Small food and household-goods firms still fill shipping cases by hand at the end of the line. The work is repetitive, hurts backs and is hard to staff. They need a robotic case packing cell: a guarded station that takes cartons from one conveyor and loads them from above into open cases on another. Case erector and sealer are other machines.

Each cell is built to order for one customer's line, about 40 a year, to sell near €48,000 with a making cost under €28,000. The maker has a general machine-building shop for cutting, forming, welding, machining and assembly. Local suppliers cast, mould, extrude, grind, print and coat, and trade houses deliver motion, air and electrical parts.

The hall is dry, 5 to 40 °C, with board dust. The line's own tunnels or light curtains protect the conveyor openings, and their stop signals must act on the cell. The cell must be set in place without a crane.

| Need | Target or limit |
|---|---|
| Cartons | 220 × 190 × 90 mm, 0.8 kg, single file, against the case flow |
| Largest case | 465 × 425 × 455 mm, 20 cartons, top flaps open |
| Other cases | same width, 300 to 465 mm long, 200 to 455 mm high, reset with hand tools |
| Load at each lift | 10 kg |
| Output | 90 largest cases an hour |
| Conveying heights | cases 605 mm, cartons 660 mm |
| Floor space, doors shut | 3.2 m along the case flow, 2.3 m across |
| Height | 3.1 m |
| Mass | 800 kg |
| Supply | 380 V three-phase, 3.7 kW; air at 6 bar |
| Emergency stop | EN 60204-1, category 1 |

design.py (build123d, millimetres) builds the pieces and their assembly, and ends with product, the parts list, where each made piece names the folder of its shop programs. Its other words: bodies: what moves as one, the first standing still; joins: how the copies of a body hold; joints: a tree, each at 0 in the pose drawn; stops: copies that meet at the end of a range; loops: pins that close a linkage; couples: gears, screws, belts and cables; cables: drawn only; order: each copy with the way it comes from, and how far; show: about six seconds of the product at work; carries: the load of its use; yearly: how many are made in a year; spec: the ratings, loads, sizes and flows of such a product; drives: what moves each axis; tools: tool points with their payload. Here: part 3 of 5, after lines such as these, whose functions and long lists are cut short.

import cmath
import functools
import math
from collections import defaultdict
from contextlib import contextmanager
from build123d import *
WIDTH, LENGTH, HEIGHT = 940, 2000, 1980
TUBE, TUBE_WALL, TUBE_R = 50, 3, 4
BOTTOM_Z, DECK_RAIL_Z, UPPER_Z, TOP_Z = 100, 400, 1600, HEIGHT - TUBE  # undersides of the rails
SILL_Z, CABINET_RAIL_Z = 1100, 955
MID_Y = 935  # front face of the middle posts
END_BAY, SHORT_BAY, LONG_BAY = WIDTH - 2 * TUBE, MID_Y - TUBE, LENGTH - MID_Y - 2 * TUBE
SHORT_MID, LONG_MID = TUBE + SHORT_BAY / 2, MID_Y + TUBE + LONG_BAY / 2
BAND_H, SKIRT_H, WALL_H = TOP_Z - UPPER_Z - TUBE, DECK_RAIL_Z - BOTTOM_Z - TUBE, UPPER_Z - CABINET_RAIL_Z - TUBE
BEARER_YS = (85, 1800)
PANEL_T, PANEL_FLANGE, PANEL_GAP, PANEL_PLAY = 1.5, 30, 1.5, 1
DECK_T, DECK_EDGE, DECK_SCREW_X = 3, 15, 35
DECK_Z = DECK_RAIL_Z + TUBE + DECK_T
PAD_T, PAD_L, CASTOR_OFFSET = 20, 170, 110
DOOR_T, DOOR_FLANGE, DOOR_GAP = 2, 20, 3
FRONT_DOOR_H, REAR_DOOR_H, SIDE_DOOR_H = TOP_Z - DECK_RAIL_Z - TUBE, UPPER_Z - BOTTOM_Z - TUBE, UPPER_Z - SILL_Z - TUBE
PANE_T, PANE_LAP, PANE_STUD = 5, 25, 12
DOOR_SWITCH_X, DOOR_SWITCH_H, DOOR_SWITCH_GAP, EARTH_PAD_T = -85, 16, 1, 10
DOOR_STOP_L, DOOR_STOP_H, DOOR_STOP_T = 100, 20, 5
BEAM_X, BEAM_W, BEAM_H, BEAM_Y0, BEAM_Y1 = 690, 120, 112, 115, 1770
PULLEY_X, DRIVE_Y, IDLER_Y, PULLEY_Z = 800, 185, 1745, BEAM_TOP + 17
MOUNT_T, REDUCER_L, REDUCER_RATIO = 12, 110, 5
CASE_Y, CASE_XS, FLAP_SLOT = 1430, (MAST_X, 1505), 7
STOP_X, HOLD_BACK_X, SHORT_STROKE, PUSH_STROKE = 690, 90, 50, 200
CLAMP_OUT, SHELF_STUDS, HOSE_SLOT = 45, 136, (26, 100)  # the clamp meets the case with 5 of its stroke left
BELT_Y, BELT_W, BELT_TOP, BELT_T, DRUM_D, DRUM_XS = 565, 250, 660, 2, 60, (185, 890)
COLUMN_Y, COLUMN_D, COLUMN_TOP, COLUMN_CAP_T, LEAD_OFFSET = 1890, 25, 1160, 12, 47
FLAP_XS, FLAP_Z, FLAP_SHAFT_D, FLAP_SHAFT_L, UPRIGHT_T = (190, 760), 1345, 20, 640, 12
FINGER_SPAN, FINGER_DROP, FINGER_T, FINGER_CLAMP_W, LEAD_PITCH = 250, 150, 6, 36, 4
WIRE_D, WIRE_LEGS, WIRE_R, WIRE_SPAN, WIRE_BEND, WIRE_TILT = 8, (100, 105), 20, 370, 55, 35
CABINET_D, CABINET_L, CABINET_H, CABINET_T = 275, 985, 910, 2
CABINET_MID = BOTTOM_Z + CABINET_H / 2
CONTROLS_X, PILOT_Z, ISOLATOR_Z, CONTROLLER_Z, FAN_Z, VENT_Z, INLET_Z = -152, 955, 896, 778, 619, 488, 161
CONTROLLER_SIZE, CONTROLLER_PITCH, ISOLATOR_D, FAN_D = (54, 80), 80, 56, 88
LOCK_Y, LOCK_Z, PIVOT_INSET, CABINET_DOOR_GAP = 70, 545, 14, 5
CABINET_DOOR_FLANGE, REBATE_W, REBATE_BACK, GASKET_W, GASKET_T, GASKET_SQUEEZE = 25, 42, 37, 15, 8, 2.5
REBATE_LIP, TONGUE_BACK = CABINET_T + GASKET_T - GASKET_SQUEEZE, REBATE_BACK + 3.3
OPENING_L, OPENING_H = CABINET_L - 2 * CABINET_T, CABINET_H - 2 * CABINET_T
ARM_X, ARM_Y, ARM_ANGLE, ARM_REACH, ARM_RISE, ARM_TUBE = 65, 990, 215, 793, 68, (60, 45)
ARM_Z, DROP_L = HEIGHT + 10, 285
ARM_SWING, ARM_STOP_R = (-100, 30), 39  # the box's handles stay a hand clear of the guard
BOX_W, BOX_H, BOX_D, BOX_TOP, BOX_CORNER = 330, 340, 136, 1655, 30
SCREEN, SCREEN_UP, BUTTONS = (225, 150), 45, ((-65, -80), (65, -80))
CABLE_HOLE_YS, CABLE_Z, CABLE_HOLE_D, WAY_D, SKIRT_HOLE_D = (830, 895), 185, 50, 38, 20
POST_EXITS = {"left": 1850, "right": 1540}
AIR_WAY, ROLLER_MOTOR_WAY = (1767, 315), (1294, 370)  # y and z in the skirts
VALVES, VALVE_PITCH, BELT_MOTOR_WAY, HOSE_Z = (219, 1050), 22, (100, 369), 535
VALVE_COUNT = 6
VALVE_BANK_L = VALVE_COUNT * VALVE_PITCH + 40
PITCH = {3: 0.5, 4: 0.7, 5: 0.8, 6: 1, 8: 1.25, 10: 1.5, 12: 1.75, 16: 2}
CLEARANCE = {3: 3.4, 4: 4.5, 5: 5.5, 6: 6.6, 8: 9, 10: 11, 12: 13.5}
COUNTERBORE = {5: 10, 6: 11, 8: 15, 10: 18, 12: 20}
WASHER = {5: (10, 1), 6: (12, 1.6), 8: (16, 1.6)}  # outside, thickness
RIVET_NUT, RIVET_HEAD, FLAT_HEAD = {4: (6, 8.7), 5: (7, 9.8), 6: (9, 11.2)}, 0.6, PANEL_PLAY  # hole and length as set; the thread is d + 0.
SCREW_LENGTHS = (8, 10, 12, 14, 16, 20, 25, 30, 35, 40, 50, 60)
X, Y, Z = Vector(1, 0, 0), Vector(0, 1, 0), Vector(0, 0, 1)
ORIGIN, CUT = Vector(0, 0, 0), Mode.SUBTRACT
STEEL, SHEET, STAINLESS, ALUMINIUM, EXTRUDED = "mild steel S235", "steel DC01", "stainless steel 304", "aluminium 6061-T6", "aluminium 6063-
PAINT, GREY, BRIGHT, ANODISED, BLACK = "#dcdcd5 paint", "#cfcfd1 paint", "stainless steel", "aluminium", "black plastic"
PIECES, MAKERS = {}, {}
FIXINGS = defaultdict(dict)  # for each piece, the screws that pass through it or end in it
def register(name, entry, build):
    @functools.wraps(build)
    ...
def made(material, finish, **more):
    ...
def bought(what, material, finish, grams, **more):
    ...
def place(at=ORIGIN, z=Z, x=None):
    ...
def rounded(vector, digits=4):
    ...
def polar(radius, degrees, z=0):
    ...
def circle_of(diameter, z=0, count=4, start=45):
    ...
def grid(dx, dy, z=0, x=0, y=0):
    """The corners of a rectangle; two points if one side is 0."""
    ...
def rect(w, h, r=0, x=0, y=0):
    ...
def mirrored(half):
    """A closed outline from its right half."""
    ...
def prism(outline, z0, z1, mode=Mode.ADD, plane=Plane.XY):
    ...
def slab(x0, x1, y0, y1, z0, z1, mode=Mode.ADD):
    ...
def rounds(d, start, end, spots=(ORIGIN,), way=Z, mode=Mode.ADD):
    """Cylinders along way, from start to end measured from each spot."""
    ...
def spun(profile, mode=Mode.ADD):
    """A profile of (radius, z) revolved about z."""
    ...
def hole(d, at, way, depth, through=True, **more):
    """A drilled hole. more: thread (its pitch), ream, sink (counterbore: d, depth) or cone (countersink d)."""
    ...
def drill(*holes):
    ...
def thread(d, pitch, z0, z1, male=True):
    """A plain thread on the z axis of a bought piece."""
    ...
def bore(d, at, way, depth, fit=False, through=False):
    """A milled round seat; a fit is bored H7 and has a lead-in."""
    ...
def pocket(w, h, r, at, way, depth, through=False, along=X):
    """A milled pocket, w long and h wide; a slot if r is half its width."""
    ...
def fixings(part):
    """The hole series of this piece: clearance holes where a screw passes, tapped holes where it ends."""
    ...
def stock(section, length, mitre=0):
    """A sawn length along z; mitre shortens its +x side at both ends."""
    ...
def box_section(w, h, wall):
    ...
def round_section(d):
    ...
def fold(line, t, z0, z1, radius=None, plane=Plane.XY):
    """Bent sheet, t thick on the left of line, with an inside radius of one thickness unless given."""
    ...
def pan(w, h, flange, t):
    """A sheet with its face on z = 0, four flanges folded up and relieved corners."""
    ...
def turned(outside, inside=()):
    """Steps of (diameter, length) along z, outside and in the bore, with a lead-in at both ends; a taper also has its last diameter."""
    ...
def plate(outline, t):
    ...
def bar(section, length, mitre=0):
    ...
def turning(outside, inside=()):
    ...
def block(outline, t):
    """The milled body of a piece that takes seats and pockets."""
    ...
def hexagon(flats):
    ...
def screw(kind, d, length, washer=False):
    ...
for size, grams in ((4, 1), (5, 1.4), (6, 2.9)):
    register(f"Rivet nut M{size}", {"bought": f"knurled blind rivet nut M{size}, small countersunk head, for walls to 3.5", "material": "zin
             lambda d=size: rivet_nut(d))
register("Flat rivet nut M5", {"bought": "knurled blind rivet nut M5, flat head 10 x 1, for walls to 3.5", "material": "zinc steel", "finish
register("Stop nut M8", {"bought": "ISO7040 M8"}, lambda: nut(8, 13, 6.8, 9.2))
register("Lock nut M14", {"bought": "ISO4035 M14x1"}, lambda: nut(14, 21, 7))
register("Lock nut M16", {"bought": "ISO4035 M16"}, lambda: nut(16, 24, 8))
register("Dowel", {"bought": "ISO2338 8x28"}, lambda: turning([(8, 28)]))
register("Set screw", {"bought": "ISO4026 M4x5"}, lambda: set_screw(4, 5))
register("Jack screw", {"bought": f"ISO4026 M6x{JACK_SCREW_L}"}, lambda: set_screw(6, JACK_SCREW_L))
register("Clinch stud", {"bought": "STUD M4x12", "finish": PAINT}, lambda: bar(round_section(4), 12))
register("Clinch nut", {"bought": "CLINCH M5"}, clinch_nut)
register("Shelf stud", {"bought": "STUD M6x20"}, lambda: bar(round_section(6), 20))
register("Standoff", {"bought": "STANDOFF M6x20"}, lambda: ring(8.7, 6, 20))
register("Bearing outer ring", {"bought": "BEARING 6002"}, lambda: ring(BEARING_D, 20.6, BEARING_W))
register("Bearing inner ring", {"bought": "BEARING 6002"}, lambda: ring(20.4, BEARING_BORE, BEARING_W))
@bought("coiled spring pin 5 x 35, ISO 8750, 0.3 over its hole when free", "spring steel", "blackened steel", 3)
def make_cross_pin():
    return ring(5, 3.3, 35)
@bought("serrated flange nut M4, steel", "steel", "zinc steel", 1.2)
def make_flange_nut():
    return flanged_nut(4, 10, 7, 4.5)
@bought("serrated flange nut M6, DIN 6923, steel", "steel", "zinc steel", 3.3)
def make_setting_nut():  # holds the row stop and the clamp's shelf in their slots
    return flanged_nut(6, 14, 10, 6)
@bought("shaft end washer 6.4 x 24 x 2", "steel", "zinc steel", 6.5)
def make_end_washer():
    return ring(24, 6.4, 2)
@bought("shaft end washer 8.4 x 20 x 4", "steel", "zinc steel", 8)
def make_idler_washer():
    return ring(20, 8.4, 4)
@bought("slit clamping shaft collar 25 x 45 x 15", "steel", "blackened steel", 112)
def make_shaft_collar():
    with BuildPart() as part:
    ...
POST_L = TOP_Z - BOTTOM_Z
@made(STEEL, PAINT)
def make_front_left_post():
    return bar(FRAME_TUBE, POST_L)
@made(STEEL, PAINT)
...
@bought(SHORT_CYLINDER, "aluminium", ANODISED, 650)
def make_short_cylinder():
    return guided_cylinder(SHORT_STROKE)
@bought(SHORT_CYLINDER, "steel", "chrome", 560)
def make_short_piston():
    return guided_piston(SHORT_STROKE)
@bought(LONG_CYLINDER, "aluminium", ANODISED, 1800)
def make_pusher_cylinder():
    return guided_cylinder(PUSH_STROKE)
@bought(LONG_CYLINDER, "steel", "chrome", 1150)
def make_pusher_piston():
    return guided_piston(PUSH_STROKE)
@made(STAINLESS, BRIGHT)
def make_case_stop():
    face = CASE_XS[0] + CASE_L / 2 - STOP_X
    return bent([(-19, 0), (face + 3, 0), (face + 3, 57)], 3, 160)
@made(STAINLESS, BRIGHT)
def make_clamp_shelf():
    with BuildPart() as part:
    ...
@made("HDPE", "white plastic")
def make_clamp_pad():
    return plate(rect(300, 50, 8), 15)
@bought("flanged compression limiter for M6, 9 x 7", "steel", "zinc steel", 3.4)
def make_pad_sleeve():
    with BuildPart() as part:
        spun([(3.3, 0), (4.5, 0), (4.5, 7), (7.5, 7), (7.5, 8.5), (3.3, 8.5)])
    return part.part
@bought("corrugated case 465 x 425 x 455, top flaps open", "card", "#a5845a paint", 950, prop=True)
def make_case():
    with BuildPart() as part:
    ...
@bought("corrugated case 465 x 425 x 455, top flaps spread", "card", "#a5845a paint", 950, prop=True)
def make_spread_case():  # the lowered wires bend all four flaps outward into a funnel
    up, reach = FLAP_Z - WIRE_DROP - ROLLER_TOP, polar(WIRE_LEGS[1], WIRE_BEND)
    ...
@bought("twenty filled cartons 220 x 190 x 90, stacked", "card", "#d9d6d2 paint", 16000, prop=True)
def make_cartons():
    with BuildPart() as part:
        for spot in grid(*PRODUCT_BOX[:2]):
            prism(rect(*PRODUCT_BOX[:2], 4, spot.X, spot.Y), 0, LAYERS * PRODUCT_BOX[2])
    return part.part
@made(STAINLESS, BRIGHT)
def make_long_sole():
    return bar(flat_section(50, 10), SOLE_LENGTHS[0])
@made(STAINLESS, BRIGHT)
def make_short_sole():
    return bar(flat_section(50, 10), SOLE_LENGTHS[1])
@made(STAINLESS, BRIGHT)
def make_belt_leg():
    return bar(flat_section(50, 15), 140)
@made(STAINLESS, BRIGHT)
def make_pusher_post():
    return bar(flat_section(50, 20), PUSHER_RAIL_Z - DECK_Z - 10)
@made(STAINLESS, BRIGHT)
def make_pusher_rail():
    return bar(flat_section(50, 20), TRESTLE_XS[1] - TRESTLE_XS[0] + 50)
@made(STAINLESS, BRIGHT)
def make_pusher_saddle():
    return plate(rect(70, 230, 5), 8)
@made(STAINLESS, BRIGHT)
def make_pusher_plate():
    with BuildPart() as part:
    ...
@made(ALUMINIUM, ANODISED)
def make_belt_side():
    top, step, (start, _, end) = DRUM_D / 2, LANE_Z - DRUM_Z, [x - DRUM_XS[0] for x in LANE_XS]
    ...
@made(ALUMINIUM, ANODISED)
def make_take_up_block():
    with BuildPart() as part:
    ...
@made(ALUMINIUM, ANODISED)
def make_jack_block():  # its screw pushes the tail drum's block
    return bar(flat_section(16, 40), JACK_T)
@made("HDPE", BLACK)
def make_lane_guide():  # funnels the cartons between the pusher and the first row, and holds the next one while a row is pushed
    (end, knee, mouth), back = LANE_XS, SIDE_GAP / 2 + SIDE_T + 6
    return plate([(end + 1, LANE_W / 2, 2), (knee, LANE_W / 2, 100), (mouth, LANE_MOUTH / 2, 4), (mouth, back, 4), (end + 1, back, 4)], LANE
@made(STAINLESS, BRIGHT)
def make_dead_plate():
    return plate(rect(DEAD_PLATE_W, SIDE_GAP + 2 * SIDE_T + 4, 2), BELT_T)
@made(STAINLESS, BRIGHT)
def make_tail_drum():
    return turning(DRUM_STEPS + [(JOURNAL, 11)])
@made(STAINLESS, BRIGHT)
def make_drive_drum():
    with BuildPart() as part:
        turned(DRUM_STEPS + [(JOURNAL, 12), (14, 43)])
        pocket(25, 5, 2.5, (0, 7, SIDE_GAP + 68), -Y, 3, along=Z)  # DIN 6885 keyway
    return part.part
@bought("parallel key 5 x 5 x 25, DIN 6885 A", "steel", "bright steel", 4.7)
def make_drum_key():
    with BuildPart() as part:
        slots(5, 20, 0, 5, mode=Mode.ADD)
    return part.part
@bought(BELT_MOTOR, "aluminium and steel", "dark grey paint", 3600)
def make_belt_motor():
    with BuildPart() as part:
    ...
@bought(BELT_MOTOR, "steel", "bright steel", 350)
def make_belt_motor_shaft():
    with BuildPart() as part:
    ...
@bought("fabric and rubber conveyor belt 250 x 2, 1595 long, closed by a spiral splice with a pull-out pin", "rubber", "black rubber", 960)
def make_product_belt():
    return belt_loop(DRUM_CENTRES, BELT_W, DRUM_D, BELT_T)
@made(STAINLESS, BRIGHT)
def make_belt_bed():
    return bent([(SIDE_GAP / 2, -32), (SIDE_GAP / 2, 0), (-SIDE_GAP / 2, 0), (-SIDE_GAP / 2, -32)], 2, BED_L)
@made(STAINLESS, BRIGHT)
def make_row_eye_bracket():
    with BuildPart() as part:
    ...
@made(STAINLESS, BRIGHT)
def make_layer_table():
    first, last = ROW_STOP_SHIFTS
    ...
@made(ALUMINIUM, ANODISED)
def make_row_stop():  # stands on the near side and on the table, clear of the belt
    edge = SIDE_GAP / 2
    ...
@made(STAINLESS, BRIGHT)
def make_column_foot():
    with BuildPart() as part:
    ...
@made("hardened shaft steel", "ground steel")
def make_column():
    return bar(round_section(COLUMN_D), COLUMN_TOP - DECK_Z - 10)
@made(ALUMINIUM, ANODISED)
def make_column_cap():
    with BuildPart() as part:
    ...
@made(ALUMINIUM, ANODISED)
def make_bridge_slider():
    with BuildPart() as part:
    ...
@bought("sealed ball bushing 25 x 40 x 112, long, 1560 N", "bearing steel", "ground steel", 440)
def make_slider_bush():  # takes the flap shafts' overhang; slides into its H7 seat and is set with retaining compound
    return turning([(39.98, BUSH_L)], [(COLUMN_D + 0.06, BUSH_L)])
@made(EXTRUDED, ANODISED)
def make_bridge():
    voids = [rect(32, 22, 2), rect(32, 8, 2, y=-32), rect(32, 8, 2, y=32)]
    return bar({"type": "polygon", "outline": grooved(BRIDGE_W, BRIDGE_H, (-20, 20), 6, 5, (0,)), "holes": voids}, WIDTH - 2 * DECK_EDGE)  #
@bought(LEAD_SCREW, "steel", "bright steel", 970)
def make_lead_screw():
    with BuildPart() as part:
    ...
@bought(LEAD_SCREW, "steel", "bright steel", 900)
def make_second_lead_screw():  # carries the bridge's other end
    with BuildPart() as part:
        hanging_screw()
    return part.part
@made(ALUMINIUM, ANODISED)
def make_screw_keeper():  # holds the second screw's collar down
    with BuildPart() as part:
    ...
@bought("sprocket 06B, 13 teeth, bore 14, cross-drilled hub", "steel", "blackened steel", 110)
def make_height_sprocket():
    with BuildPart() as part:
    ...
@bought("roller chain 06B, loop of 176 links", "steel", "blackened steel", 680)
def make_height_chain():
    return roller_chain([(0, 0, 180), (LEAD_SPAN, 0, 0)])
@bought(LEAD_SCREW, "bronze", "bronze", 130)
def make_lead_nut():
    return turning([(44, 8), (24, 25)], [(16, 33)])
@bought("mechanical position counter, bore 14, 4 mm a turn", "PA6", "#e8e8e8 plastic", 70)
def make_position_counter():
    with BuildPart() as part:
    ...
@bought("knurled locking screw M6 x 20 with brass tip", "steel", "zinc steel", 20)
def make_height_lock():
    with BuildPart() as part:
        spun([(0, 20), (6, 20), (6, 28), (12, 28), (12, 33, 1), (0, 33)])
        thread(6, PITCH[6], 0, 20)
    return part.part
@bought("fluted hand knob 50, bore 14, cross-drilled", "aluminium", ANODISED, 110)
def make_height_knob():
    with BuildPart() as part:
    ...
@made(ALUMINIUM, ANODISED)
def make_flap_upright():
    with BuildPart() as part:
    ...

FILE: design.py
ROTARY = "pneumatic rotary actuator, rack and pinion with ball-bearing table, 90 degrees, 5 N m at 6 bar, reed switches"


@bought(ROTARY, "aluminium", ANODISED, 1500)
def make_rotary_actuator():
    with BuildPart() as part:
        prism(rect(84, 160, 4, y=-30), 0, 54)
        rounds(64.1, 0, 10, mode=CUT)
        rounds(71, 9.9, 20.1, mode=CUT)
        rounds(11, 110, 122, grid(40, 0, 27), -Y)  # push-in flow controls
        fixings(part)
    return part.part


@bought(ROTARY, "aluminium and steel", ANODISED, 450)
def make_rotary_table():
    with BuildPart() as part:
        rounds(64, -UPRIGHT_T - 2, 10)
        rounds(70, 10, 20)
        fixings(part)
    return part.part


@made(STAINLESS, BRIGHT)
def make_shaft_hub():
    with BuildPart() as part:
        turned([(64, 8), (35, 32)], [(FLAP_SHAFT_D + 0.04, 40)])
        drill(hole(5, (17.5, 0, 26), -X, 35))
        fixings(part)
    return part.part


@made("steel C45", "chrome")
def make_flap_shaft():
    with BuildPart() as part:
        stock(round_section(FLAP_SHAFT_D), FLAP_SHAFT_L)
        drill(hole(5, (FLAP_SHAFT_D / 2, 0, 26), -X, FLAP_SHAFT_D))
    return part.part


@made(ALUMINIUM, ANODISED)
def make_finger_clamp():
    with BuildPart() as part:
        block(rect(FINGER_CLAMP_W, 62, 3, y=-7), 24)
        bore(FLAP_SHAFT_D, Z * 24, -Z, 24, fit=True, through=True)
        pocket(32, 3, 1.5, (0, 24, 12), -Y, 15, along=Z)  # the slit that the pinch screw closes
        drill(hole(CLEARANCE[5], (FINGER_CLAMP_W / 2, 17, 12), -X, 16.5), hole(5, (-FINGER_CLAMP_W / 2, 17, 12), X, 16.5, thread=PITCH[5]))
        fixings(part)
    return part.part


@bought("clamping screw M5 x 30 with an adjustable lever 63", "zinc", "chrome", 45)
def make_clamp_lever():
    with BuildPart() as part:
        spun([(0, 0), (5, 0), (5, 5), (7, 6), (7, 22, 2), (0, 22)])
        prism([(0, 11), (63, 20, 2), (63, 26, 2), (0, 20)], -4.5, 4.5, plane=Plane.XZ)
        thread(5, PITCH[5], -30, 0)
    return part.part


@made(STAINLESS, BRIGHT)
def make_flap_finger():
    return plate(rect(30, FINGER_DROP + 8, 3, y=4 - FINGER_DROP / 2), FINGER_T)


@made(STAINLESS, BRIGHT)
def make_flap_wire():
    with BuildPart() as part:
        with BuildLine():
            FilletPolyline((WIRE_LEGS[0], 0), (0, 0), polar(WIRE_LEGS[1], 180 - WIRE_BEND), radius=WIRE_R)
        with BuildSketch(Plane.YZ.offset(WIRE_LEGS[0])):
            Circle(WIRE_D / 2)
        sweep()
    return part.part


# ---------------------------------------------------------------- cabinet and air
@made(SHEET, PAINT)
def make_cabinet_shell():
    with BuildPart() as part:
        fold([(CABINET_D, CABINET_H), (0, CABINET_H), (0, 0), (CABINET_D, 0)], CABINET_T, 0, CABINET_L)
        rounds(CABLE_HOLE_D, 0, CABINET_T, [(0, CABLE_Z - BOTTOM_Z, y) for y in CABLE_HOLE_YS], X, CUT)
        fixings(part)
    return part.part


def end_wall():
    """Fills the end of the shell; x and y are the machine's x and z."""
    low, high = BOTTOM_Z + CABINET_T - CABINET_MID, CABINET_H / 2 - CABINET_T
    prism([(-CABINET_D, low), (-CABINET_T, low, CABINET_T), (-CABINET_T, high, CABINET_T), (-CABINET_D, high)], 0, CABINET_T)
    rounds(FAN_D, 0, CABINET_T, [(CONTROLS_X, FAN_Z - CABINET_MID)], mode=CUT)


@made(SHEET, PAINT)
def make_cabinet_front_wall():
    with BuildPart() as part:
        end_wall()
        with BuildSketch():
            for d, z in ((22.5, PILOT_Z), (ISOLATOR_D, ISOLATOR_Z), (22.5, INLET_Z)):
                with Locations((CONTROLS_X, z - CABINET_MID)):
                    Circle(d / 2)
            with Locations(*grid(CONTROLLER_PITCH, 0, x=CONTROLS_X, y=CONTROLLER_Z - CABINET_MID)):
                Rectangle(*CONTROLLER_SIZE)
            with Locations((CONTROLS_X, VENT_Z - CABINET_MID)), GridLocations(19, 19, 8, 9):
                Circle(3)
        extrude(amount=CABINET_T, mode=CUT)
        fixings(part)
    return part.part


@made(SHEET, PAINT)
def make_cabinet_rear_wall():
    with BuildPart() as part:
        end_wall()
        rounds(22.5, 0, CABINET_T, [(CONTROLS_X, INLET_Z - CABINET_MID)], mode=CUT)  # the line's socket
        fixings(part)
    return part.part


REBATE_LINE = [(REBATE_W, REBATE_LIP), (REBATE_W, REBATE_BACK), (0, REBATE_BACK)]  # its lip presses into the door's gasket


@made(SHEET, PAINT)
def make_upright_rebate():
    with BuildPart() as part:
        fold(REBATE_LINE, CABINET_T, 0, OPENING_H)
        for end in (0, OPENING_H):
            slab(REBATE_W - 2 * CABINET_T - 1, REBATE_W, 0, REBATE_BACK, end - REBATE_W + CABINET_T, end + REBATE_W - CABINET_T, CUT)
    return part.part


@made(SHEET, PAINT)
def make_cross_rebate():  # its web reaches into the uprights' notches
    length, notch = OPENING_L - 2 * REBATE_W, 2 * CABINET_T + 1
    with BuildPart() as part:
        fold(REBATE_LINE, CABINET_T, 0, length)
        slab(0, REBATE_W - notch, REBATE_BACK - CABINET_T, REBATE_BACK, -notch, length + notch)
    return part.part


@bought("self-adhesive closed-cell EPDM foam strip 15 x 8", "foam", "black rubber", 60)
def make_door_gasket():
    wide, high = (side - 2 * REBATE_W + CABINET_T for side in (OPENING_L, OPENING_H))
    with BuildPart() as part:
        prism(rect(wide + GASKET_W, high + GASKET_W), 0, GASKET_T)
        prism(rect(wide - GASKET_W, high - GASKET_W), 0, GASKET_T, CUT)
    return part.part


@made(SHEET, PAINT)
def make_cabinet_door():
    wide, high = CABINET_L - 2 * (CABINET_T + CABINET_DOOR_GAP), CABINET_H - 2 * (CABINET_T + DOOR_GAP)
    with BuildPart() as part:
        pan(wide, high, CABINET_DOOR_FLANGE, CABINET_T)
        rounds(10.3, -high / 2, high / 2, [(wide / 2 - PIVOT_INSET, 0, PIVOT_INSET)], Y, CUT)
        rounds(22.5, 0, CABINET_T, [(LOCK_Y - CABINET_L / 2, LOCK_Z - CABINET_MID)], mode=CUT)
        fixings(part)
    return part.part


@made("brass C360", "brass")
def make_door_pivot():
    return turning([(10, DOOR_GAP + CABINET_T + 0.5), (16, 5)])


@made(STEEL, PAINT)
def make_lock_keeper():  # the door shuts on it, which sets the gasket's squeeze
    return plate(rect(25, 60, 1), REBATE_BACK - CABINET_T - CABINET_DOOR_FLANGE)


LOCK = "quarter-turn cabinet lock with escutcheon and detent"


@bought(LOCK, "zinc", "chrome", 130)
def make_lock_housing():
    with BuildPart() as part:
        prism(rect(28, 85, 8), 0, 7)
        rounds(22, 6 - TONGUE_BACK, 0)
        rounds(12.1, 6 - TONGUE_BACK, 7, mode=CUT)
        rounds(18.2, -6.1, 0.1, mode=CUT)
        fixings(part)
    return part.part


@bought(LOCK, "zinc", "chrome", 40)
def make_lock_spindle():
    with BuildPart() as part:
        rounds(12, 3 - TONGUE_BACK, 9)
        rounds(18, -6, 0)
        prism(rect(8, 40, 3), 8, 16)
        prism(rect(8, 8), 0.3 - TONGUE_BACK, 3 - TONGUE_BACK)
        fixings(part)
    return part.part


@made(STEEL, "zinc steel")
def make_lock_tongue():  # its ramp draws the door into the gasket
    with BuildPart() as part:
        prism([(-11, -10, 6), (12, -10, 4), (17, -5, 4), (22, -5), (22, 15), (-11, 15, 6)], 0, 3)
        fold([(-22, -4), (-7, 0), (15, 0)], 3, 22, 51, plane=Plane.YZ)
        prism(rect(8.3, 8.3), 0, 3, CUT)
    return part.part

@made("galvanised steel DX51D", "zinc steel")
def make_mounting_plate():
    return plate(rect(680, 800, 5), 2.5)


@bought("top-hat rail 35 x 7.5, EN 60715, 600 long", "steel", "zinc steel", 210)
def make_din_rail():
    with BuildPart() as part:
        prism([(-13.5, 0), (13.5, 0), (13.5, 6.5), (17.5, 6.5), (17.5, 7.5), (12.5, 7.5), (12.5, 1), (-12.5, 1), (-12.5, 7.5), (-17.5, 7.5), (-17.5, 6.5), (-13.5, 6.5)], -300, 300, plane=Plane.YZ)
        fixings(part)
    return part.part


@bought("slotted wiring duct 30 x 50, 600 long", "PVC", "grey plastic", 170)
def make_wiring_duct():
    with BuildPart() as part:
        slab(-300, 300, -15, 15, 0, 50)
        slab(-300, 300, -13, 13, 2, 50, CUT)
        with Locations(Z * 32), GridLocations(40, 0, 14, 1):
            Box(14, 30, 36, mode=CUT)
        fixings(part)
    return part.part


def rail_device(wide, high, deep, poles):
    """A housing that clips on a 35 mm rail, with a row of terminals above and below its front."""
    with BuildPart() as part:
        prism(rect(wide, high), 1, deep - 18)
        prism(rect(wide, high - 36), deep - 18, deep)
        prism(mirrored([(17.6, 0), (17.6, 4), (16.9, 6.4), (17.55, 6.4), (17.55, 7.5)]), -wide / 2, wide / 2, CUT, Plane.YZ)
        for side in (-1, 1):
            slab(-wide / 2, wide / 2, side * 19, side * 20.5, 0, 24, CUT)  # frees the sprung catches
            slab(-wide / 2, wide / 2, side * 16.5, side * 17.55, 7, 24, CUT)
        with Locations(Z * (deep - 18)), GridLocations(wide / poles, high - 18, poles, 2):
            Box(5, 5, 8, mode=CUT)
    return part.part


@bought("circuit breaker, three poles, 380 V 16 A", "plastic and copper", "white plastic", 340)
def make_main_breaker():
    return rail_device(54, 85, 72, 3)


@bought("circuit breaker, two poles, 220 V 10 A", "plastic and copper", "white plastic", 220)
def make_circuit_breaker():
    return rail_device(36, 85, 72, 2)


@bought("contactor, three poles, 380 V 18 A, coil 24 V, mirror contact", "plastic and copper", "dark grey plastic", 480)
def make_contactor():
    return rail_device(45, 78, 95, 4)


@bought("rail power supply 220 V to 24 V 10 A, 240 W", "plastic and copper", "aluminium", 1000)
def make_power_supply():
    return rail_device(63, 125, 120, 4)


@bought("programmable controller 24 V, 36 inputs, 24 outputs, two pulse axes", "plastic and copper", "dark grey plastic", 850)
def make_controller():
    return rail_device(175, 90, 86, 24)


@bought("eight fuse terminals 24 V with fuses 5 x 20, 1 A and 2 A", "plastic and copper", "dark grey plastic", 140)
def make_fuse_block():
    return rail_device(66, 72, 60, 8)


@bought("two-channel safety relay 24 V with monitored reset, feedback loop, status output and delayed contacts", "plastic and copper", "#d8b400 plastic", 220)
def make_safety_relay():
    return rail_device(24, 100, 115, 3)


@bought("six coupling relays 24 V, contacts 220 V 6 A", "plastic and copper", "#3868b0 plastic", 380)
def make_relay_block():
    return rail_device(96, 80, 70, 12)


@bought("forty rail terminals 4 mm2, 32 A, with earth terminals", "plastic and copper", "grey plastic", 420)
def make_terminal_strip():
    return rail_device(260, 56, 48, 20)


def footed(wide, high, deep):
    """A housing on a base with a screw lug at each end."""
    prism(rect(wide, high + 28, 2), 0, 4)
    prism(rect(wide, high, 2), 4, deep)


@bought("servo drive 750 W, 220 V, 5.5 A, peak 17 A, safe torque off, dynamic brake, brake output", "aluminium and plastic", "dark grey plastic", 1300)
def make_servo_drive():
    with BuildPart() as part:
        footed(55, 150, 165)
        with Locations((24, 0, 80)), GridLocations(0, 14, 1, 9):
            Box(10, 7, 130, mode=CUT)  # heat sink
        fixings(part)
    return part.part


@bought("three-phase mains filter 380 V 16 A", "steel and plastic", "zinc steel", 900)
def make_mains_filter():
    with BuildPart() as part:
        footed(60, 140, 70)
        fixings(part)
    return part.part


@bought("braking resistor 50 ohm 200 W in an aluminium case", "aluminium", ANODISED, 450)
def make_braking_resistor():
    with BuildPart() as part:
        footed(50, 140, 30)
        fixings(part)
    return part.part


@bought("main isolator switch, three poles, 380 V 25 A", "PA6", BLACK, 220)
def make_isolator():
    with BuildPart() as part:
        prism(rect(90, 64, 4), 0, PANE_T)
        prism(rect(54, 60, 4), PANE_T, 65)
        rounds(ISOLATOR_D - 1, -5, 0)
        prism(rect(10, 48, 4), -18, -5)
        fixings(part)
    return part.part


@bought("panel speed controller for a gear motor, 220 V 250 W", "ABS", BLACK, 260)
def make_speed_controller():
    with BuildPart() as part:
        prism(rect(60, 112, 3), 0, PANE_T)
        prism(rect(CONTROLLER_SIZE[0] - 1, CONTROLLER_SIZE[1] - 1, 1), -4, 90)
        rounds(18, -12, -4, [(0, -15)])
        fixings(part)
    return part.part


@bought("fan 92 x 25, 24 V 3 W, with finger guard", "PBT", BLACK, 110)
def make_cabinet_fan():
    with BuildPart() as part:
        prism(rect(100, 100, 6), 0, PANE_T)
        rounds(92, 0, 27)
        rounds(FAN_D - 1, -3, 0)
        rounds(84, 0, 27, mode=CUT)
        with GridLocations(0, 8, 1, 7):
            Box(60, 3, 8, mode=CUT)
        rounds(34, -3, 25)
        with Locations(Z * 14), PolarLocations(28, 7):
            Box(25, 20, 1.5, rotation=(40, 0, 0))
        fixings(part)
    return part.part


@bought("air outlet grille 100 with finger guard and dust mat", "ABS", BLACK, 45)
def make_outlet_grille():
    with BuildPart() as part:
        prism(rect(100, 100, 6), 0, PANE_T)
        with GridLocations(0, 8, 1, 8):
            Box(60, 4, 2 * PANE_T, mode=CUT)
        fixings(part)
    return part.part


def panel_device(head, behind):
    """A 22 mm device: its head's profile stands on z = 0, its thread and contacts lie below."""
    with BuildPart() as part:
        spun([(0, 0), *head, (0, head[-1][1])])
        thread(22, 1, -14, 0)
        rounds(20, -behind, -14)
    return part.part


@bought("pilot lamp 22 mm, 24 V, smoked lens", "PC", BLACK, 20)
def make_pilot_lamp():
    return panel_device([(13, 0), (13, 3), (9, 7)], 42)


@bought("reset and start push button 22 mm, green, two normally open contacts, 24 V", "PA6", "#12873c plastic", 28)
def make_start_button():
    return panel_device([(14.5, 0), (14.5, 8), (11.5, 8), (11.5, 12)], 48)


@bought("emergency stop button 22 mm, two normally closed contacts, 24 V", "PA6", "#d8141c plastic", 36)
def make_stop_button():
    return panel_device([(14.5, 0), (14.5, 6), (9, 6), (9, 12), (15, 12), (15, 18), (9, 22)], 48)


@bought("mains inlet socket, five poles, keyed, 380 V 16 A, for a 22 mm hole", "PA6", BLACK, 14)
def make_mains_inlet():
    with BuildPart() as part:
        prism(hexagon(25), 0, 4)
        spun([(0, 4), (11.5, 4), (11.5, 14, 3), (0, 14)])
        thread(22, 1, -12, 0)
        rounds(16, 4, 14, mode=CUT)
        rounds(2.5, 4, 12, circle_of(10, count=5))
    return part.part


@bought("signal socket, 19 poles, keyed, 24 V, for a 22 mm hole", "PA6", BLACK, 25)
def make_line_socket():
    return panel_device([(13, 0), (13, 4), (11, 4), (11, 16)], 20)


@bought("ring nut M22 x 1", "PA6", BLACK, 2)
def make_ring_nut():
    with BuildPart() as part:
        prism(hexagon(27), 0, 6)
        thread(22, 1, 0, 6, male=False)
    return part.part


def grommet(d, t):
    """Its collar lies on z = 0 and its lip behind the wall."""
    r = d / 2
    with BuildPart() as part:
        spun([(r - 2, -t - 2), (r + 0.8, -t - 2), (r + 0.8, -t), (r, -t), (r, 0), (r + 2, 0), (r + 2, 2), (r - 2, 2)])
    return part.part


@bought("open rubber grommet for a 50 mm hole in a 2 mm wall", "rubber", "black rubber", 3.2)
def make_cabinet_grommet():
    return grommet(CABLE_HOLE_D, CABINET_T)


@bought("open rubber grommet for a 38 mm hole in a 3 mm wall", "rubber", "grey rubber", 2.7)
def make_frame_grommet():
    return grommet(WAY_D, TUBE_WALL)


@bought("open rubber grommet for a 20 mm hole in a 1.5 mm wall", "rubber", "grey rubber", 1.2)
def make_skirt_grommet():
    return grommet(SKIRT_HOLE_D, PANEL_T)


@bought("open rubber grommet for a 26 mm hole in a 10 mm wall", "rubber", "grey rubber", 3)
def make_arm_grommet():
    return grommet(26, ARM_Z - HEIGHT)


@bought("open rubber grommet for a 16 mm hole in a 6 mm wall", "rubber", "grey rubber", 1.4)
def make_lamp_grommet():
    return grommet(16, 6)


@bought("earth terminal lug for an M4 stud, 6 mm2", "brass", "brass", 12)
def make_earth_lug():
    return plate(rect(12, 26, 2, y=7), PANE_T)


@bought("air filter, regulator and dump valve G1/2 with gauge and pressure switch, 5 to 8 bar", "aluminium and plastic", "black paint", 650)
def make_air_service_unit():
    with BuildPart() as part:
        prism(rect(100, 40, 4), 0, 58)
        rounds(36, -45, 55, grid(52, 0, 32), Y)
        rounds(40, 58, 74, [(-26, 0)])
        drill(*[hole(30, p, Y, 8, thread=1.5) for p in grid(52, 0, 32, y=-45)])
        fixings(part)
    return part.part

@bought(PIECES["Air service unit"]["bought"], "PC", "#d0d4d8 plastic", 40)
def make_air_bowl():
    with BuildPart() as part:
        spun([(0, 0), (17, 0), (17, 42, 10), (4, 42), (4, 52), (0, 52)])
        thread(30, 1.5, -7, 0)
    return part.part


@bought("valve bank, six 5/2 solenoid valves 24 V and twenty sensor inputs on a manifold", "aluminium and plastic", "#e4e4e0 plastic", 1100)
def make_valve_bank():
    with BuildPart() as part:
        prism(rect(VALVE_BANK_L, 60, 3), 0, 22)
        with Locations(Z * 38), GridLocations(VALVE_PITCH, 0, VALVE_COUNT, 1):
            Box(18, 90, 32)
        fixings(part)
    return part.part


# ---------------------------------------------------------------- screen arm and lamp
ARM_BASE, ARM_COUPLING = "support arm swivel base for 45 x 60 tube, with friction brake and end stops", "support arm swivel coupling for 45 x 60 tube, with friction brake"
SOCKET, SOCKET_BORE = (ARM_TUBE[0] + 14, ARM_TUBE[1] + 14), (ARM_TUBE[0] + 0.5, ARM_TUBE[1] + 0.5)


@bought(ARM_BASE, "aluminium", GREY, 420)
def make_arm_base():
    with BuildPart() as part:
        prism(rect(116, 116, 10), 0, 7)
        spun([(0, 7), (30, 7), (30, 24), (34, 24), (34, 32), (0, 32)])
        rounds(40, 0, 32, mode=CUT)
        rounds(6, 7, 13, [polar(ARM_STOP_R, ARM_ANGLE)])  # stop pin
        fixings(part)
    return part.part


@bought(ARM_BASE, "aluminium", GREY, 1100)
def make_arm_swivel():
    with BuildPart() as part:
        spun([(0, 8.1), (46, 8.1), (41, ARM_RISE + 37, 22), (0, ARM_RISE + 37)])
        prism(rect(SOCKET[1], SOCKET[0] - 1, 9, y=ARM_RISE), 0, 70, plane=Plane.YZ)
        prism(rect(SOCKET[1], SOCKET[0], 8, y=ARM_RISE), 62, 120, plane=Plane.YZ)
        prism(rect(*SOCKET_BORE[::-1], TUBE_R, y=ARM_RISE), 70, 120, CUT, Plane.YZ)
        prism(rect(39, 54, 4, y=ARM_RISE), 0, 70, CUT, Plane.YZ)
        spun([(0, 8), (30.1, 8), (30.1, 23.9), (34.2, 23.9), (34.2, 32.1), (28, 32.1), (28, ARM_RISE + 25, 12), (0, ARM_RISE + 25)], CUT)
        with BuildSketch(Plane.XY.offset(8)):  # the stop pin's track
            SlotArc(Edge.make_circle(ARM_STOP_R, start_angle=-ARM_SWING[1], end_angle=-ARM_SWING[0]), 6.1)
        extrude(amount=6, mode=CUT)
        fixings(part)
    return part.part


@made(EXTRUDED, GREY)
def make_arm_tube():
    return bar(box_section(*ARM_TUBE, 6), ARM_REACH - 125)


@made(EXTRUDED, GREY)
def make_drop_tube():
    return bar(box_section(*ARM_TUBE, 6), DROP_L)


@bought("support arm elbow for 45 x 60 tube", "aluminium", GREY, 800)
def make_arm_elbow():  # the origin is where the axes of its two tubes meet
    def knee(half, run, drop):
        return [(-run, half), (half - 50, half, 10), (half, half - 50, 10), (half, -drop), (-half, -drop), (-half, -half, 8), (-run, -half)]

    with BuildPart() as part:
        prism(knee(SOCKET[0] / 2, 105, 110), -SOCKET[1] / 2, SOCKET[1] / 2, plane=Plane.XZ)
        fillet([e for e in part.edges() if abs(e.center().Y) > SOCKET[1] / 2 - 1 and e.center().X > -104 and e.center().Z > -109], 6)
        prism(knee(27, 60, 60), -19.5, 19.5, CUT, Plane.XZ)
        prism(rect(*SOCKET_BORE[::-1], TUBE_R), -105, -55, CUT, Plane.YZ)
        prism(rect(*SOCKET_BORE, TUBE_R), -110, -58, CUT)
        fixings(part)
    return part.part


@bought(ARM_COUPLING, "aluminium", GREY, 400)
def make_coupling_socket():  # the tube ends on z = 0
    with BuildPart() as part:
        prism(rect(*SOCKET, 8), -22, 48)
        spun([(0, -22), (24, -22), (24, -34), (28, -34), (28, -40), (0, -40)])
        prism(rect(*SOCKET_BORE, TUBE_R), 0, 48, CUT)
        rounds(34, -40, 0, mode=CUT)
        fixings(part)
    return part.part


@bought(ARM_COUPLING, "aluminium", GREY, 330)
def make_coupling_flange():
    with BuildPart() as part:
        spun([(17, -62), (42, -62), (42, -46), (35, -22.1), (24.1, -22.1), (24.1, -33.9), (28.2, -33.9), (28.2, -40.1), (17, -40.1)])
        fixings(part)
    return part.part


@made(EXTRUDED, "black paint")
def make_box_corner():  # the box's corner is the origin; a groove on each side takes a wall
    c = BOX_CORNER
    side = [(c, 0), (c, 2), (c - 6, 2), (c - 6, 5.4), (c, 5.4)]
    return bar({"type": "polygon", "outline": [(0, 0, 14), *side, (c, c, 8), *[(y, x) for x, y in side[::-1]]]}, BOX_D)


@made("aluminium 5052-H32", ANODISED)
def make_box_top():
    with BuildPart() as part:
        prism(rect(BOX_W - 2 * BOX_CORNER + 11.4, BOX_D), 0, 3)
        rounds(34, 0, 3, mode=CUT)
        fixings(part)
    return part.part


@made("aluminium 5052-H32", ANODISED)
def make_box_bottom():
    return plate(rect(BOX_W - 2 * BOX_CORNER + 11.4, BOX_D), 3)


@made("aluminium 5052-H32", ANODISED)
def make_box_side():
    return plate(rect(BOX_H - 2 * BOX_CORNER + 11.4, BOX_D), 3)


def box_face():
    w, h = BOX_W / 2 - 1, BOX_H / 2 - 1
    return mirrored([(w - 26, -h), (w, 26 - h), (w, h - 26), (w - 26, h)])


@made(SHEET, "#f0f0f2 paint")
def make_box_front():
    with BuildPart() as part:
        prism(box_face(), 0, 2)
        prism(rect(SCREEN[0] + 1, SCREEN[1] + 1, 3, y=SCREEN_UP), 0, 2, CUT)
        rounds(22.5, 0, 2, BUTTONS, mode=CUT)
        fixings(part)
    return part.part


@made(SHEET, "#a9a9a6 paint")
def make_box_back():
    return plate(rect(BOX_W - 2, BOX_H - 2, 14), 2)


TOUCH = "touch screen 7 inch, 24 V 8 W"


@bought(TOUCH, "ABS", BLACK, 750)
def make_touch_screen():
    with BuildPart() as part:
        prism(rect(SCREEN[0] + 36, SCREEN[1], 3), 0, PANE_T)
        prism(rect(*SCREEN, 3), -7, 30)
        prism(rect(165, 105), -7, -5, CUT)
        fixings(part)
    return part.part


@bought(TOUCH, "glass", "#606062 plastic", 60)
def make_screen_face():
    return plate(rect(164, 104), 1.5)


@bought("tubular handle 260 long on two slanted posts, M5", "aluminium", "#ececec paint", 190)
def make_box_handle():
    with BuildPart() as part:
        rounds(18, -130, 130, [(0, 25, 43)], X)
        for x in (-110, 110):
            prism([(-11, 0), (11, 0), (11, 12), (31, 40), (20, 47), (-11, 18)], x - 8, x + 8, plane=Plane.YZ)
        fixings(part)
    return part.part


TOWER = "signal tower 50 mm, red, yellow and green, 24 V 6 W, on a pole"


@bought(TOWER, "ABS", "white plastic", 110)
def make_tower_base():
    with BuildPart() as part:
        spun([(4, 2.2), (10.5, 2.2), (10.5, 0), (28, 0), (28, 6), (11, 6), (9, 20), (9, 75), (24, 85), (24, 118), (4, 118)])
        fixings(part)
    return part.part


@bought(TOWER, "ABS", BLACK, 25)
def make_tower_collar():
    return turning([(50, 16)])


@bought(TOWER, "PC", "#3cc81e plastic", 50)
def make_green_tier():
    return turning([(48, 36)])


@bought(TOWER, "PC", "#f0c814 plastic", 50)
def make_yellow_tier():
    return turning([(48, 36)])


@bought(TOWER, "PC", "#cd1423 plastic", 55)
def make_red_tier():
    return turning([(48, 38)])


# ---------------------------------------------------------------- layout, in the order of assembly
# Screws on the gantry, on shafts, motors and cylinders are set with medium thread locker.
# Studs, clinch nuts and standoffs are pressed in before coating; they are listed at the step where they are used
# Timing belts are laid over their slackened wheels; roller chains and the product belt are closed in place. Both are listed as wound
PLACES, BODIES, MEMBERS, HOMES = defaultdict(list), defaultdict(list, frame=[]), {}, {}
ORDER, JOINS, JOINTS, STOPS, LOOPS, COUPLES, DRIVES = [], [], [], [], [], [], []
NOW = {"body": "frame", "base": Location(), "steps": ORDER}
CASE_FREE = {"infeed flaps": 90, "outfeed flaps": 90, "case stop": -SHORT_STROKE, "case clamp": -CLAMP_OUT}
FRAME_EARTH, DOOR_EARTH = Vector(TUBE / 2, 765, BOTTOM_Z + TUBE + EARTH_PAD_T), Vector(CABINET_T - CABINET_D, 890, 400)


@contextmanager
def within(base=Location(), **changes):
    """Places what follows from another origin, on another body or in another list of steps."""
    before = dict(NOW)
    NOW.update(changes, base=NOW["base"] * base)
    yield
    NOW.update(before)


def point(p, base=None):
    return ((NOW["base"] if base is None else base) * Location(Vector(p))).position


def heading(v, base=None):
    return point(v, base) - point(ORIGIN, base)


def step(names, way, travel):
    NOW["steps"].append({"put": names, **({"in_place": way} if isinstance(way, str) else {"path": way} if isinstance(way, list) else {"from": rounded(heading(way), 6), "travel": travel})})
    HOMES.update(dict.fromkeys(names, (NOW["steps"], NOW["steps"][-1])))


@contextmanager
def beforehand(host):
    """What is put inside this block goes into the host while that is still bare."""
    steps, (earlier, home) = [], HOMES[host]
    with within(steps=steps, body=next(body for body, members in BODIES.items() if host in members)):
        yield
    after = earlier.index(home) + 1
    earlier[after:after] = steps


@contextmanager
def group(name, way, travel=100):
    """Built on the bench, then brought in as one."""
    steps = []
    with within(steps=steps):
        yield
    ORDER.append({"group": name, "steps": steps})
    step(["@" + name], way, travel)


def copy_of(name, location, body=None):
    PLACES[name].append(NOW["base"] * location)
    BODIES[body or NOW["body"]].append(copy := f"{name}-{len(PLACES[name])}")
    return copy


def put(name, at=ORIGIN, z=Z, x=None, way=None, travel=60, body=None, **joins):
    """One copy, brought in along its own z unless way is given; joins such as weld=other."""
    copy = copy_of(name, place(at, z, x), body)
    step([copy], z if way is None else way, travel)
    JOINS.extend([copy, other, kind] for kind, others in joins.items() for other in ([others] if isinstance(others, str) else others))
    return copy


def put_many(name, spots, z=Z, travel=30, way=None):
    names = [copy_of(name, place(p, z)) for p in spots]
    step(names, z if way is None else way, travel)
    return names


def unit(fixed, moving, moves, at=ORIGIN, z=Z, x=None, way=None, travel=60, shift=Location()):
    """The fixed and the moving part of a bought unit."""
    names = [copy_of(fixed, place(at, z, x)), copy_of(moving, place(at, z, x) * shift, moves)]
    step(names, z if way is None else way, travel)
    return names


def series(copy, d, at, way, reach, tapped=True, pitch=None, clear=None, **head):
    """Enters a hole in the series of that copy's piece."""
    name, _, number = copy.rpartition("-")
    local = PLACES[name][int(number) - 1].inverse() * NOW["base"]
    at, way = Vector(rounded(point(at, local))), Vector(rounded(heading(way, local), 6))
    line = (d, *rounded(way, 2), *rounded(at - way * at.dot(way), 1))
    FIXINGS[name].setdefault(line, {"at": at, "way": way, "d": d, "reach": reach, "tapped": tapped, "pitch": pitch or PITCH[d], "clear": clear or CLEARANCE.get(d), "head": head})


def screws(kind, d, length, spots, up, through, into, sink=0, travel=0, way=None, washers=False):
    """Screws whose heads or washers lie at spots, or sink below them."""
    name, standard = f"{kind} screw M{d}x{length}", {"Cap": "ISO4762", "Button": "ISO7380", "Countersunk": "ISO10642"}[kind]
    entry = {"bought": f"{standard} M{d}x{length}", "finish": "zinc steel"}
    if washers:
        name, spots = name + " with washer", [Vector(p) + up * WASHER[d][1] for p in spots]
        entry.update(bought=f"socket {kind.lower()} screw M{d} x {length} with captive washer, ISO 10644", material="steel", grams=round(0.006 * d * d * (length + 2.5 * d), 1))
    register(name, entry, lambda: screw(kind, d, length, washers))
    head = {"sink": (COUNTERBORE[d], sink)} if sink else {"cone": round(2.24 * d, 2)} if kind == "Countersunk" else {}
    for spot in spots:
        for k, copy in enumerate([through] if isinstance(through, str) else through):
            series(copy, d, spot, -up, length + sink, tapped=False, **({} if k else head))
        if into:
            series(into, d, spot, -up, length + sink)
    put_many(name, [Vector(p) - up * sink for p in spots], up, travel or length + sink + 2, way)


def tube_at(spot):
    return next(name for name, (low, high) in MEMBERS.items() if all(a < v < b for a, v, b in zip(low, point(spot), high)))


def into_wall(kind, d, grip, spots, up, through, host=None, way=None, flat=False):
    """Screws through a thickness of grip into rivet nuts in the host's wall, or in the frame tube behind."""
    (hole_d, long), seats = RIVET_NUT[d], [Vector(p) - up * grip for p in spots]
    hosts = [host or tube_at(p - up) for p in seats]
    with beforehand(hosts[0]):
        for rivet, holder, seat in zip(put_many(f"Flat rivet nut M{d}" if flat else f"Rivet nut M{d}", seats, up, 12), hosts, seats):
            series(holder, d, seat, -up, TUBE_WALL, tapped=False, clear=hole_d, **({} if flat else {"cone": hole_d + 2 * RIVET_HEAD}))
            JOINS.append([rivet, holder, "crimp"])
    screws(kind, d, min(length for length in SCREW_LENGTHS if length > grip + long - 0.5), spots, up, through, None, way=way)


@contextmanager
def on_studs(host, spots, way=None):
    """What is put inside this block goes over flush studs in 2 mm sheet and is held by their nuts."""
    JOINS.extend([stud, host, "press"] for stud in put_many("Clinch stud", [p - Z * DOOR_T for p in spots], way=-Z))
    yield
    for spot in spots:
        series(NOW["steps"][-1]["put"][0], 4, spot + Z * PANE_T, -Z, PANE_T, tapped=False, clear=6)
        series(host, 4, spot, -Z, DOOR_T, tapped=False, clear=4)
    put_many("Flange nut", [p + Z * PANE_T for p in spots], way=way)


def joint(name, kind, on, at, axis, span=None, **more):
    JOINTS.append({"name": name, "type": kind, "on": on, "moves": name, "at": rounded(point(at)), "axis": rounded(heading(axis), 6), **({"range": span} if span else {}), **more})


def stop(name, at, *between):
    STOPS.append({"joint": name, "at": at, "between": between})


def couple(follows, driver, between, **how):
    COUPLES.append({"follows": follows, "drive": driver, "between": between, **how})


def drive(name, by, rated, peak, speed, **more):
    DRIVES.append({"joint": name, "by": by, "rated": rated, "peak": peak, "speed": speed, **more})


def bearing(at, z, inner_body, outer_body, way=None):
    with within(body=outer_body):
        return unit("Bearing outer ring", "Bearing inner ring", inner_body, at, z, way=way, travel=70)


def shaft_end(shaft, at, up):
    washer = put("End washer", at, up)
    screws("Cap", 6, 16, [Vector(at) + up * 2], up, washer, shaft)


def shaft_collar(shaft, z, way, travel, screw_way=None):
    collar = put("Shaft collar", Z * z, x=Y, way=way, travel=travel, clamp=shaft)
    screws("Cap", 6, 16, [(-6, 17.5, z + 7.5)], -X, [], None, way=screw_way)
    return collar


def air_slide(name, cylinder, at, way, span):
    """A 25 mm piston gives 295 N at 6 bar and 390 N at 8."""
    joint(name, "slide", "frame", at, way, span)
    drive(name, cylinder, 295, 390, 250)
    for end in span:
        stop(name, end, *cylinder)


def member(name, start, along, length, way, x=None):
    """A frame tube, MIG-welded to each one that it meets."""
    ends = [Vector(start), Vector(start) + along * length]
    half = [0 if abs(a) and "top" not in name else TUBE / 2 for a in along]
    low, high = [min(a, b) - h for a, b, h in zip(*ends, half)], [max(a, b) + h for a, b, h in zip(*ends, half)]
    shared = {n: sorted(min(b, d) - max(a, c) for a, b, c, d in zip(low, high, *box)) for n, box in MEMBERS.items()}
    copy = put(name, start, along, x, way, weld=[n for n, s in shared.items() if s[0] >= 0 and s[1] > 10])
    MEMBERS[copy] = low, high
    return copy


def wall(x, y, z, inward):
    """An opening of the frame: z points inward and y up."""
    return place((x, y, z), inward, Z.cross(inward))


DOORWAYS = {"Front": (wall(WIDTH / 2, 0, TOP_Z - FRONT_DOOR_H / 2, Y), FRONT_DOOR_H),
            "Rear": (wall(WIDTH / 2, LENGTH, UPPER_Z - REAR_DOOR_H / 2, -Y), REAR_DOOR_H),
            "Side": (wall(WIDTH, SHORT_MID, UPPER_Z - SIDE_DOOR_H / 2, -X), SIDE_DOOR_H)}
DOOR_STOPS = {}


def fit_frame():
    h, mid, rear = TUBE / 2, MID_Y + TUBE / 2, LENGTH - TUBE / 2

    def side(hand, x, inward, way):
        def rail(name, centre, bay, z):
            return member(name, Vector(x, centre, z + h) - Y * (inward * bay / 2), Y * inward, bay, way, X * inward)

        def post(name, y):
            return member(f"{name} {hand} post", (x, y, BOTTOM_Z), Z, POST_L, way)

        front = [post("Front", h), rail("Short bottom rail", SHORT_MID, SHORT_BAY, BOTTOM_Z)]
        rail("Short deck rail", SHORT_MID, SHORT_BAY, DECK_RAIL_Z)
        rail(*(("Cabinet rail", SHORT_MID, SHORT_BAY, CABINET_RAIL_Z) if inward > 0 else ("Door sill", SHORT_MID, SHORT_BAY, SILL_Z)))
        rail(f"Short {hand} upper rail", SHORT_MID, SHORT_BAY, UPPER_Z)
        post("Middle", mid)
        bottom = rail("Long bottom rail", LONG_MID, LONG_BAY, BOTTOM_Z)
        rail("Long deck rail", LONG_MID, LONG_BAY, DECK_RAIL_Z)
        rail("Long upper rail", LONG_MID, LONG_BAY, UPPER_Z)
        return [(x, h, X, front), (x, rear, -X, [post("Rear", rear), bottom])]

    def across(name, y, z):
        return member(name, (TUBE, y, z + h), X, END_BAY, X)

    corners = side("left", h, 1, Y)
    across("Front bottom rail", h, BOTTOM_Z)
    across("Front deck rail", h, DECK_RAIL_Z)
    across("Rear upper rail", rear, UPPER_Z)
    across("Rear bottom rail", rear, BOTTOM_Z)
    for y in (BELT_Y, mid, COLUMN_Y):
        across("Cross rail", y, DECK_RAIL_Z)
    bearers = [across("Cross rail", y, UPPER_Z) for y in BEARER_YS]
    corners += side("right", WIDTH - h, -1, X)
    left = member("Left top rail", (h, h, TOP_Z + h), Y, LENGTH - TUBE, Z, X)
    member("Rear top rail", (h, rear, TOP_Z + h), X, WIDTH - TUBE, Z, -Y)
    member("Right top rail", (WIDTH - h, rear, TOP_Z + h), -Y, LENGTH - TUBE, Z, -X)
    front = member("Front top rail", (WIDTH - h, h, TOP_Z + h), -X, WIDTH - TUBE, Z, Y)
    for y, turn, bearer in zip(BEARER_YS, (X, -X), bearers):
        put("Beam pad", (BEAM_X, y, UPPER_Z - MOUNT_T), x=turn, way=-Z, weld=bearer)
    put("Tension post", (PULLEY_X, BEARER_YS[1], UPPER_Z + TUBE), weld=bearers[1])
    put("Earth pad", FRAME_EARTH - Z * EARTH_PAD_T, weld="Short bottom rail-1")
    for kind, (opening, high) in DOORWAYS.items():
        for up in (Y, -Y):
            with within(opening * Pos(up * (-high / 2) + Z * (DOOR_FLANGE + DOOR_STOP_T / 2))):
                DOOR_STOPS[kind] = put("Door stop", (up * DOOR_STOP_H - X * DOOR_STOP_L) / 2, X, up, -Z, weld=tube_at(-up))
    put("Arm pad", (ARM_X, ARM_Y, HEIGHT), weld=left)
    put("Lamp gusset", (TUBE, TUBE, HEIGHT - TUBE_R - 6), weld=[left, front])
    pads = [put("Foot pad", (x, y, BOTTOM_Z - PAD_T), x=turn, way=-Z, weld=tubes) for x, y, turn, tubes in corners]
    HOMES.update(dict.fromkeys(MEMBERS, HOMES[pads[-1]]))  # rivet nuts follow welding and coating
    for pad, (x, y, turn, _) in zip(pads, corners):
        fit_foot(pad, Vector(x, y, BOTTOM_Z - PAD_T))
        spot = (x, y + turn.X * CASTOR_OFFSET, BOTTOM_Z - PAD_T)
        unit("Castor fork", "Castor wheel", None, spot, way=-Z, travel=18)
        series(pad, 12, spot, Z, PAD_T)


def fit_foot(pad, at):
    with group(f"foot under {pad}", -Z, 70):
        unit("Foot base", "Foot stud", None, (at.X, at.Y, 0))
        put("Lock nut M16", at - Z * 8, travel=80)
    series(pad, 16, at, Z, PAD_T)


def fit_panel(name, x, y, bottom, inward, bay, high):
    high -= PANEL_PLAY
    with within(wall(x, y, bottom + TUBE + high / 2, inward)):
        sheet = fit_air_skirt() if name == "Air skirt" else put(name, way=-Z)
        for edge, grip in ((Y, PANEL_T + FLAT_HEAD), (-Y, PANEL_T)):  # the top flange springs in under its rivet nuts' heads
            from_above = [rounded(heading(edge * -16)), rounded(inward * 120), [0, 0, HEIGHT - bottom]]
            into_wall("Button", 5, grip, [p + edge * (high / 2 - PANEL_T) for p in grid(bay - 220, 0, 20)], -edge, sheet, way=from_above, flat=edge == Y)


def fit_air_skirt():
    with group("air panel", -Z):
        sheet = put("Air skirt")
        with within(place((400, 40, 0), -Z, -X)):
            screws("Button", 5, 12, grid(76, 0, -PANEL_T), -Z, sheet, put("Air service unit"))
            put_many("Air bowl", grid(52, 0, 32, y=-45), -Y)
    return sheet


def fit_panels():
    tray_y = sum(CABLE_HOLE_YS) / 2
    tray = put("Cable tray", (TUBE - 18, tray_y, BOTTOM_Z + TUBE), X, way=Z)
    into_wall("Button", 5, 1.5, grid(END_BAY + 20, 80, BOTTOM_Z + TUBE + 1.5, WIDTH / 2, tray_y), Z, tray)
    screws("Cap", 4, 12, [FRAME_EARTH + Z * PANE_T], Z, put("Earth lug", FRAME_EARTH), "Earth pad-1")
    for x, inward, top in zip((0, WIDTH), (X, -X), POST_EXITS.values()):
        put_many("Frame grommet", [Vector(x, MID_Y + TUBE / 2, z) + inward * TUBE for z in (CABLE_Z, top)], inward)
    for x, inward in ((0, X), (WIDTH, -X)):
        fit_panel("Short band", x, SHORT_MID, UPPER_Z, inward, SHORT_BAY, BAND_H)
        fit_panel("Long band", x, LONG_MID, UPPER_Z, inward, LONG_BAY, BAND_H)
    fit_panel("Rear band", WIDTH / 2, LENGTH, UPPER_Z, -Y, END_BAY, BAND_H)
    fit_panel("Wall panel", 0, SHORT_MID, CABINET_RAIL_Z, X, SHORT_BAY, WALL_H)
    fit_panel("Front skirt", WIDTH / 2, 0, BOTTOM_Z, Y, END_BAY, SKIRT_H)
    fit_panel("Short skirt", WIDTH, SHORT_MID, BOTTOM_Z, -X, SHORT_BAY, SKIRT_H)
    fit_panel("Long skirt", WIDTH, LONG_MID, BOTTOM_Z, -X, LONG_BAY, SKIRT_H)
    fit_panel("Air skirt", 0, LONG_MID, BOTTOM_Z, X, LONG_BAY, SKIRT_H)
    put("Skirt grommet", (0, *AIR_WAY), -X)
    put("Skirt grommet", (WIDTH, *ROLLER_MOTOR_WAY), X)


def fit_decks():
    front = put("Front deck", (WIDTH / 2, SHORT_MID, DECK_Z - DECK_T), way=X, travel=WIDTH)
    put("Frame grommet", (*BELT_MOTOR_WAY, DECK_Z))
    with group("rear deck", [[0, 0, 10], [WIDTH, 0, 0]]):
        rear = put("Rear deck", (WIDTH / 2, LONG_MID, DECK_Z - DECK_T))
        for name, x, up in (("case stop", STOP_X, SHORT_STROKE), ("hold back", HOLD_BACK_X, 0)):  # the next case waits at the hold-back, clear of the flap holders
            with within(place((x, CASE_Y, DECK_Z + SHORT_STROKE + 28), x=Y)):
                cylinder = unit("Short cylinder", "Short piston", name, shift=Pos(0, 0, up))
                screws("Cap", 5, 12, grid(38, 28, -SHORT_STROKE - 28 - DECK_T), -Z, rear, cylinder[0])
                air_slide(name, cylinder, ORIGIN, Z, [-up, SHORT_STROKE - up])
                with within(Pos(0, 0, up + 12), body=name):
                    screws("Button", 6, 12, grid(36, 0, 3), Z, put("Case stop", X * 80, -X, -Y, Z), cylinder[1])
        with within(Pos(*VALVES, DECK_Z)):
            into_wall("Cap", 5, 22, grid(VALVE_BANK_L - 16, 0, 22), Z, put("Valve bank"), rear)
    for sheet, y, span in ((front, SHORT_MID, 800), (rear, LONG_MID, 600)):
        into_wall("Button", 5, DECK_T, grid(WIDTH - 2 * DECK_SCREW_X, span, DECK_Z, WIDTH / 2, y), Z, sheet)
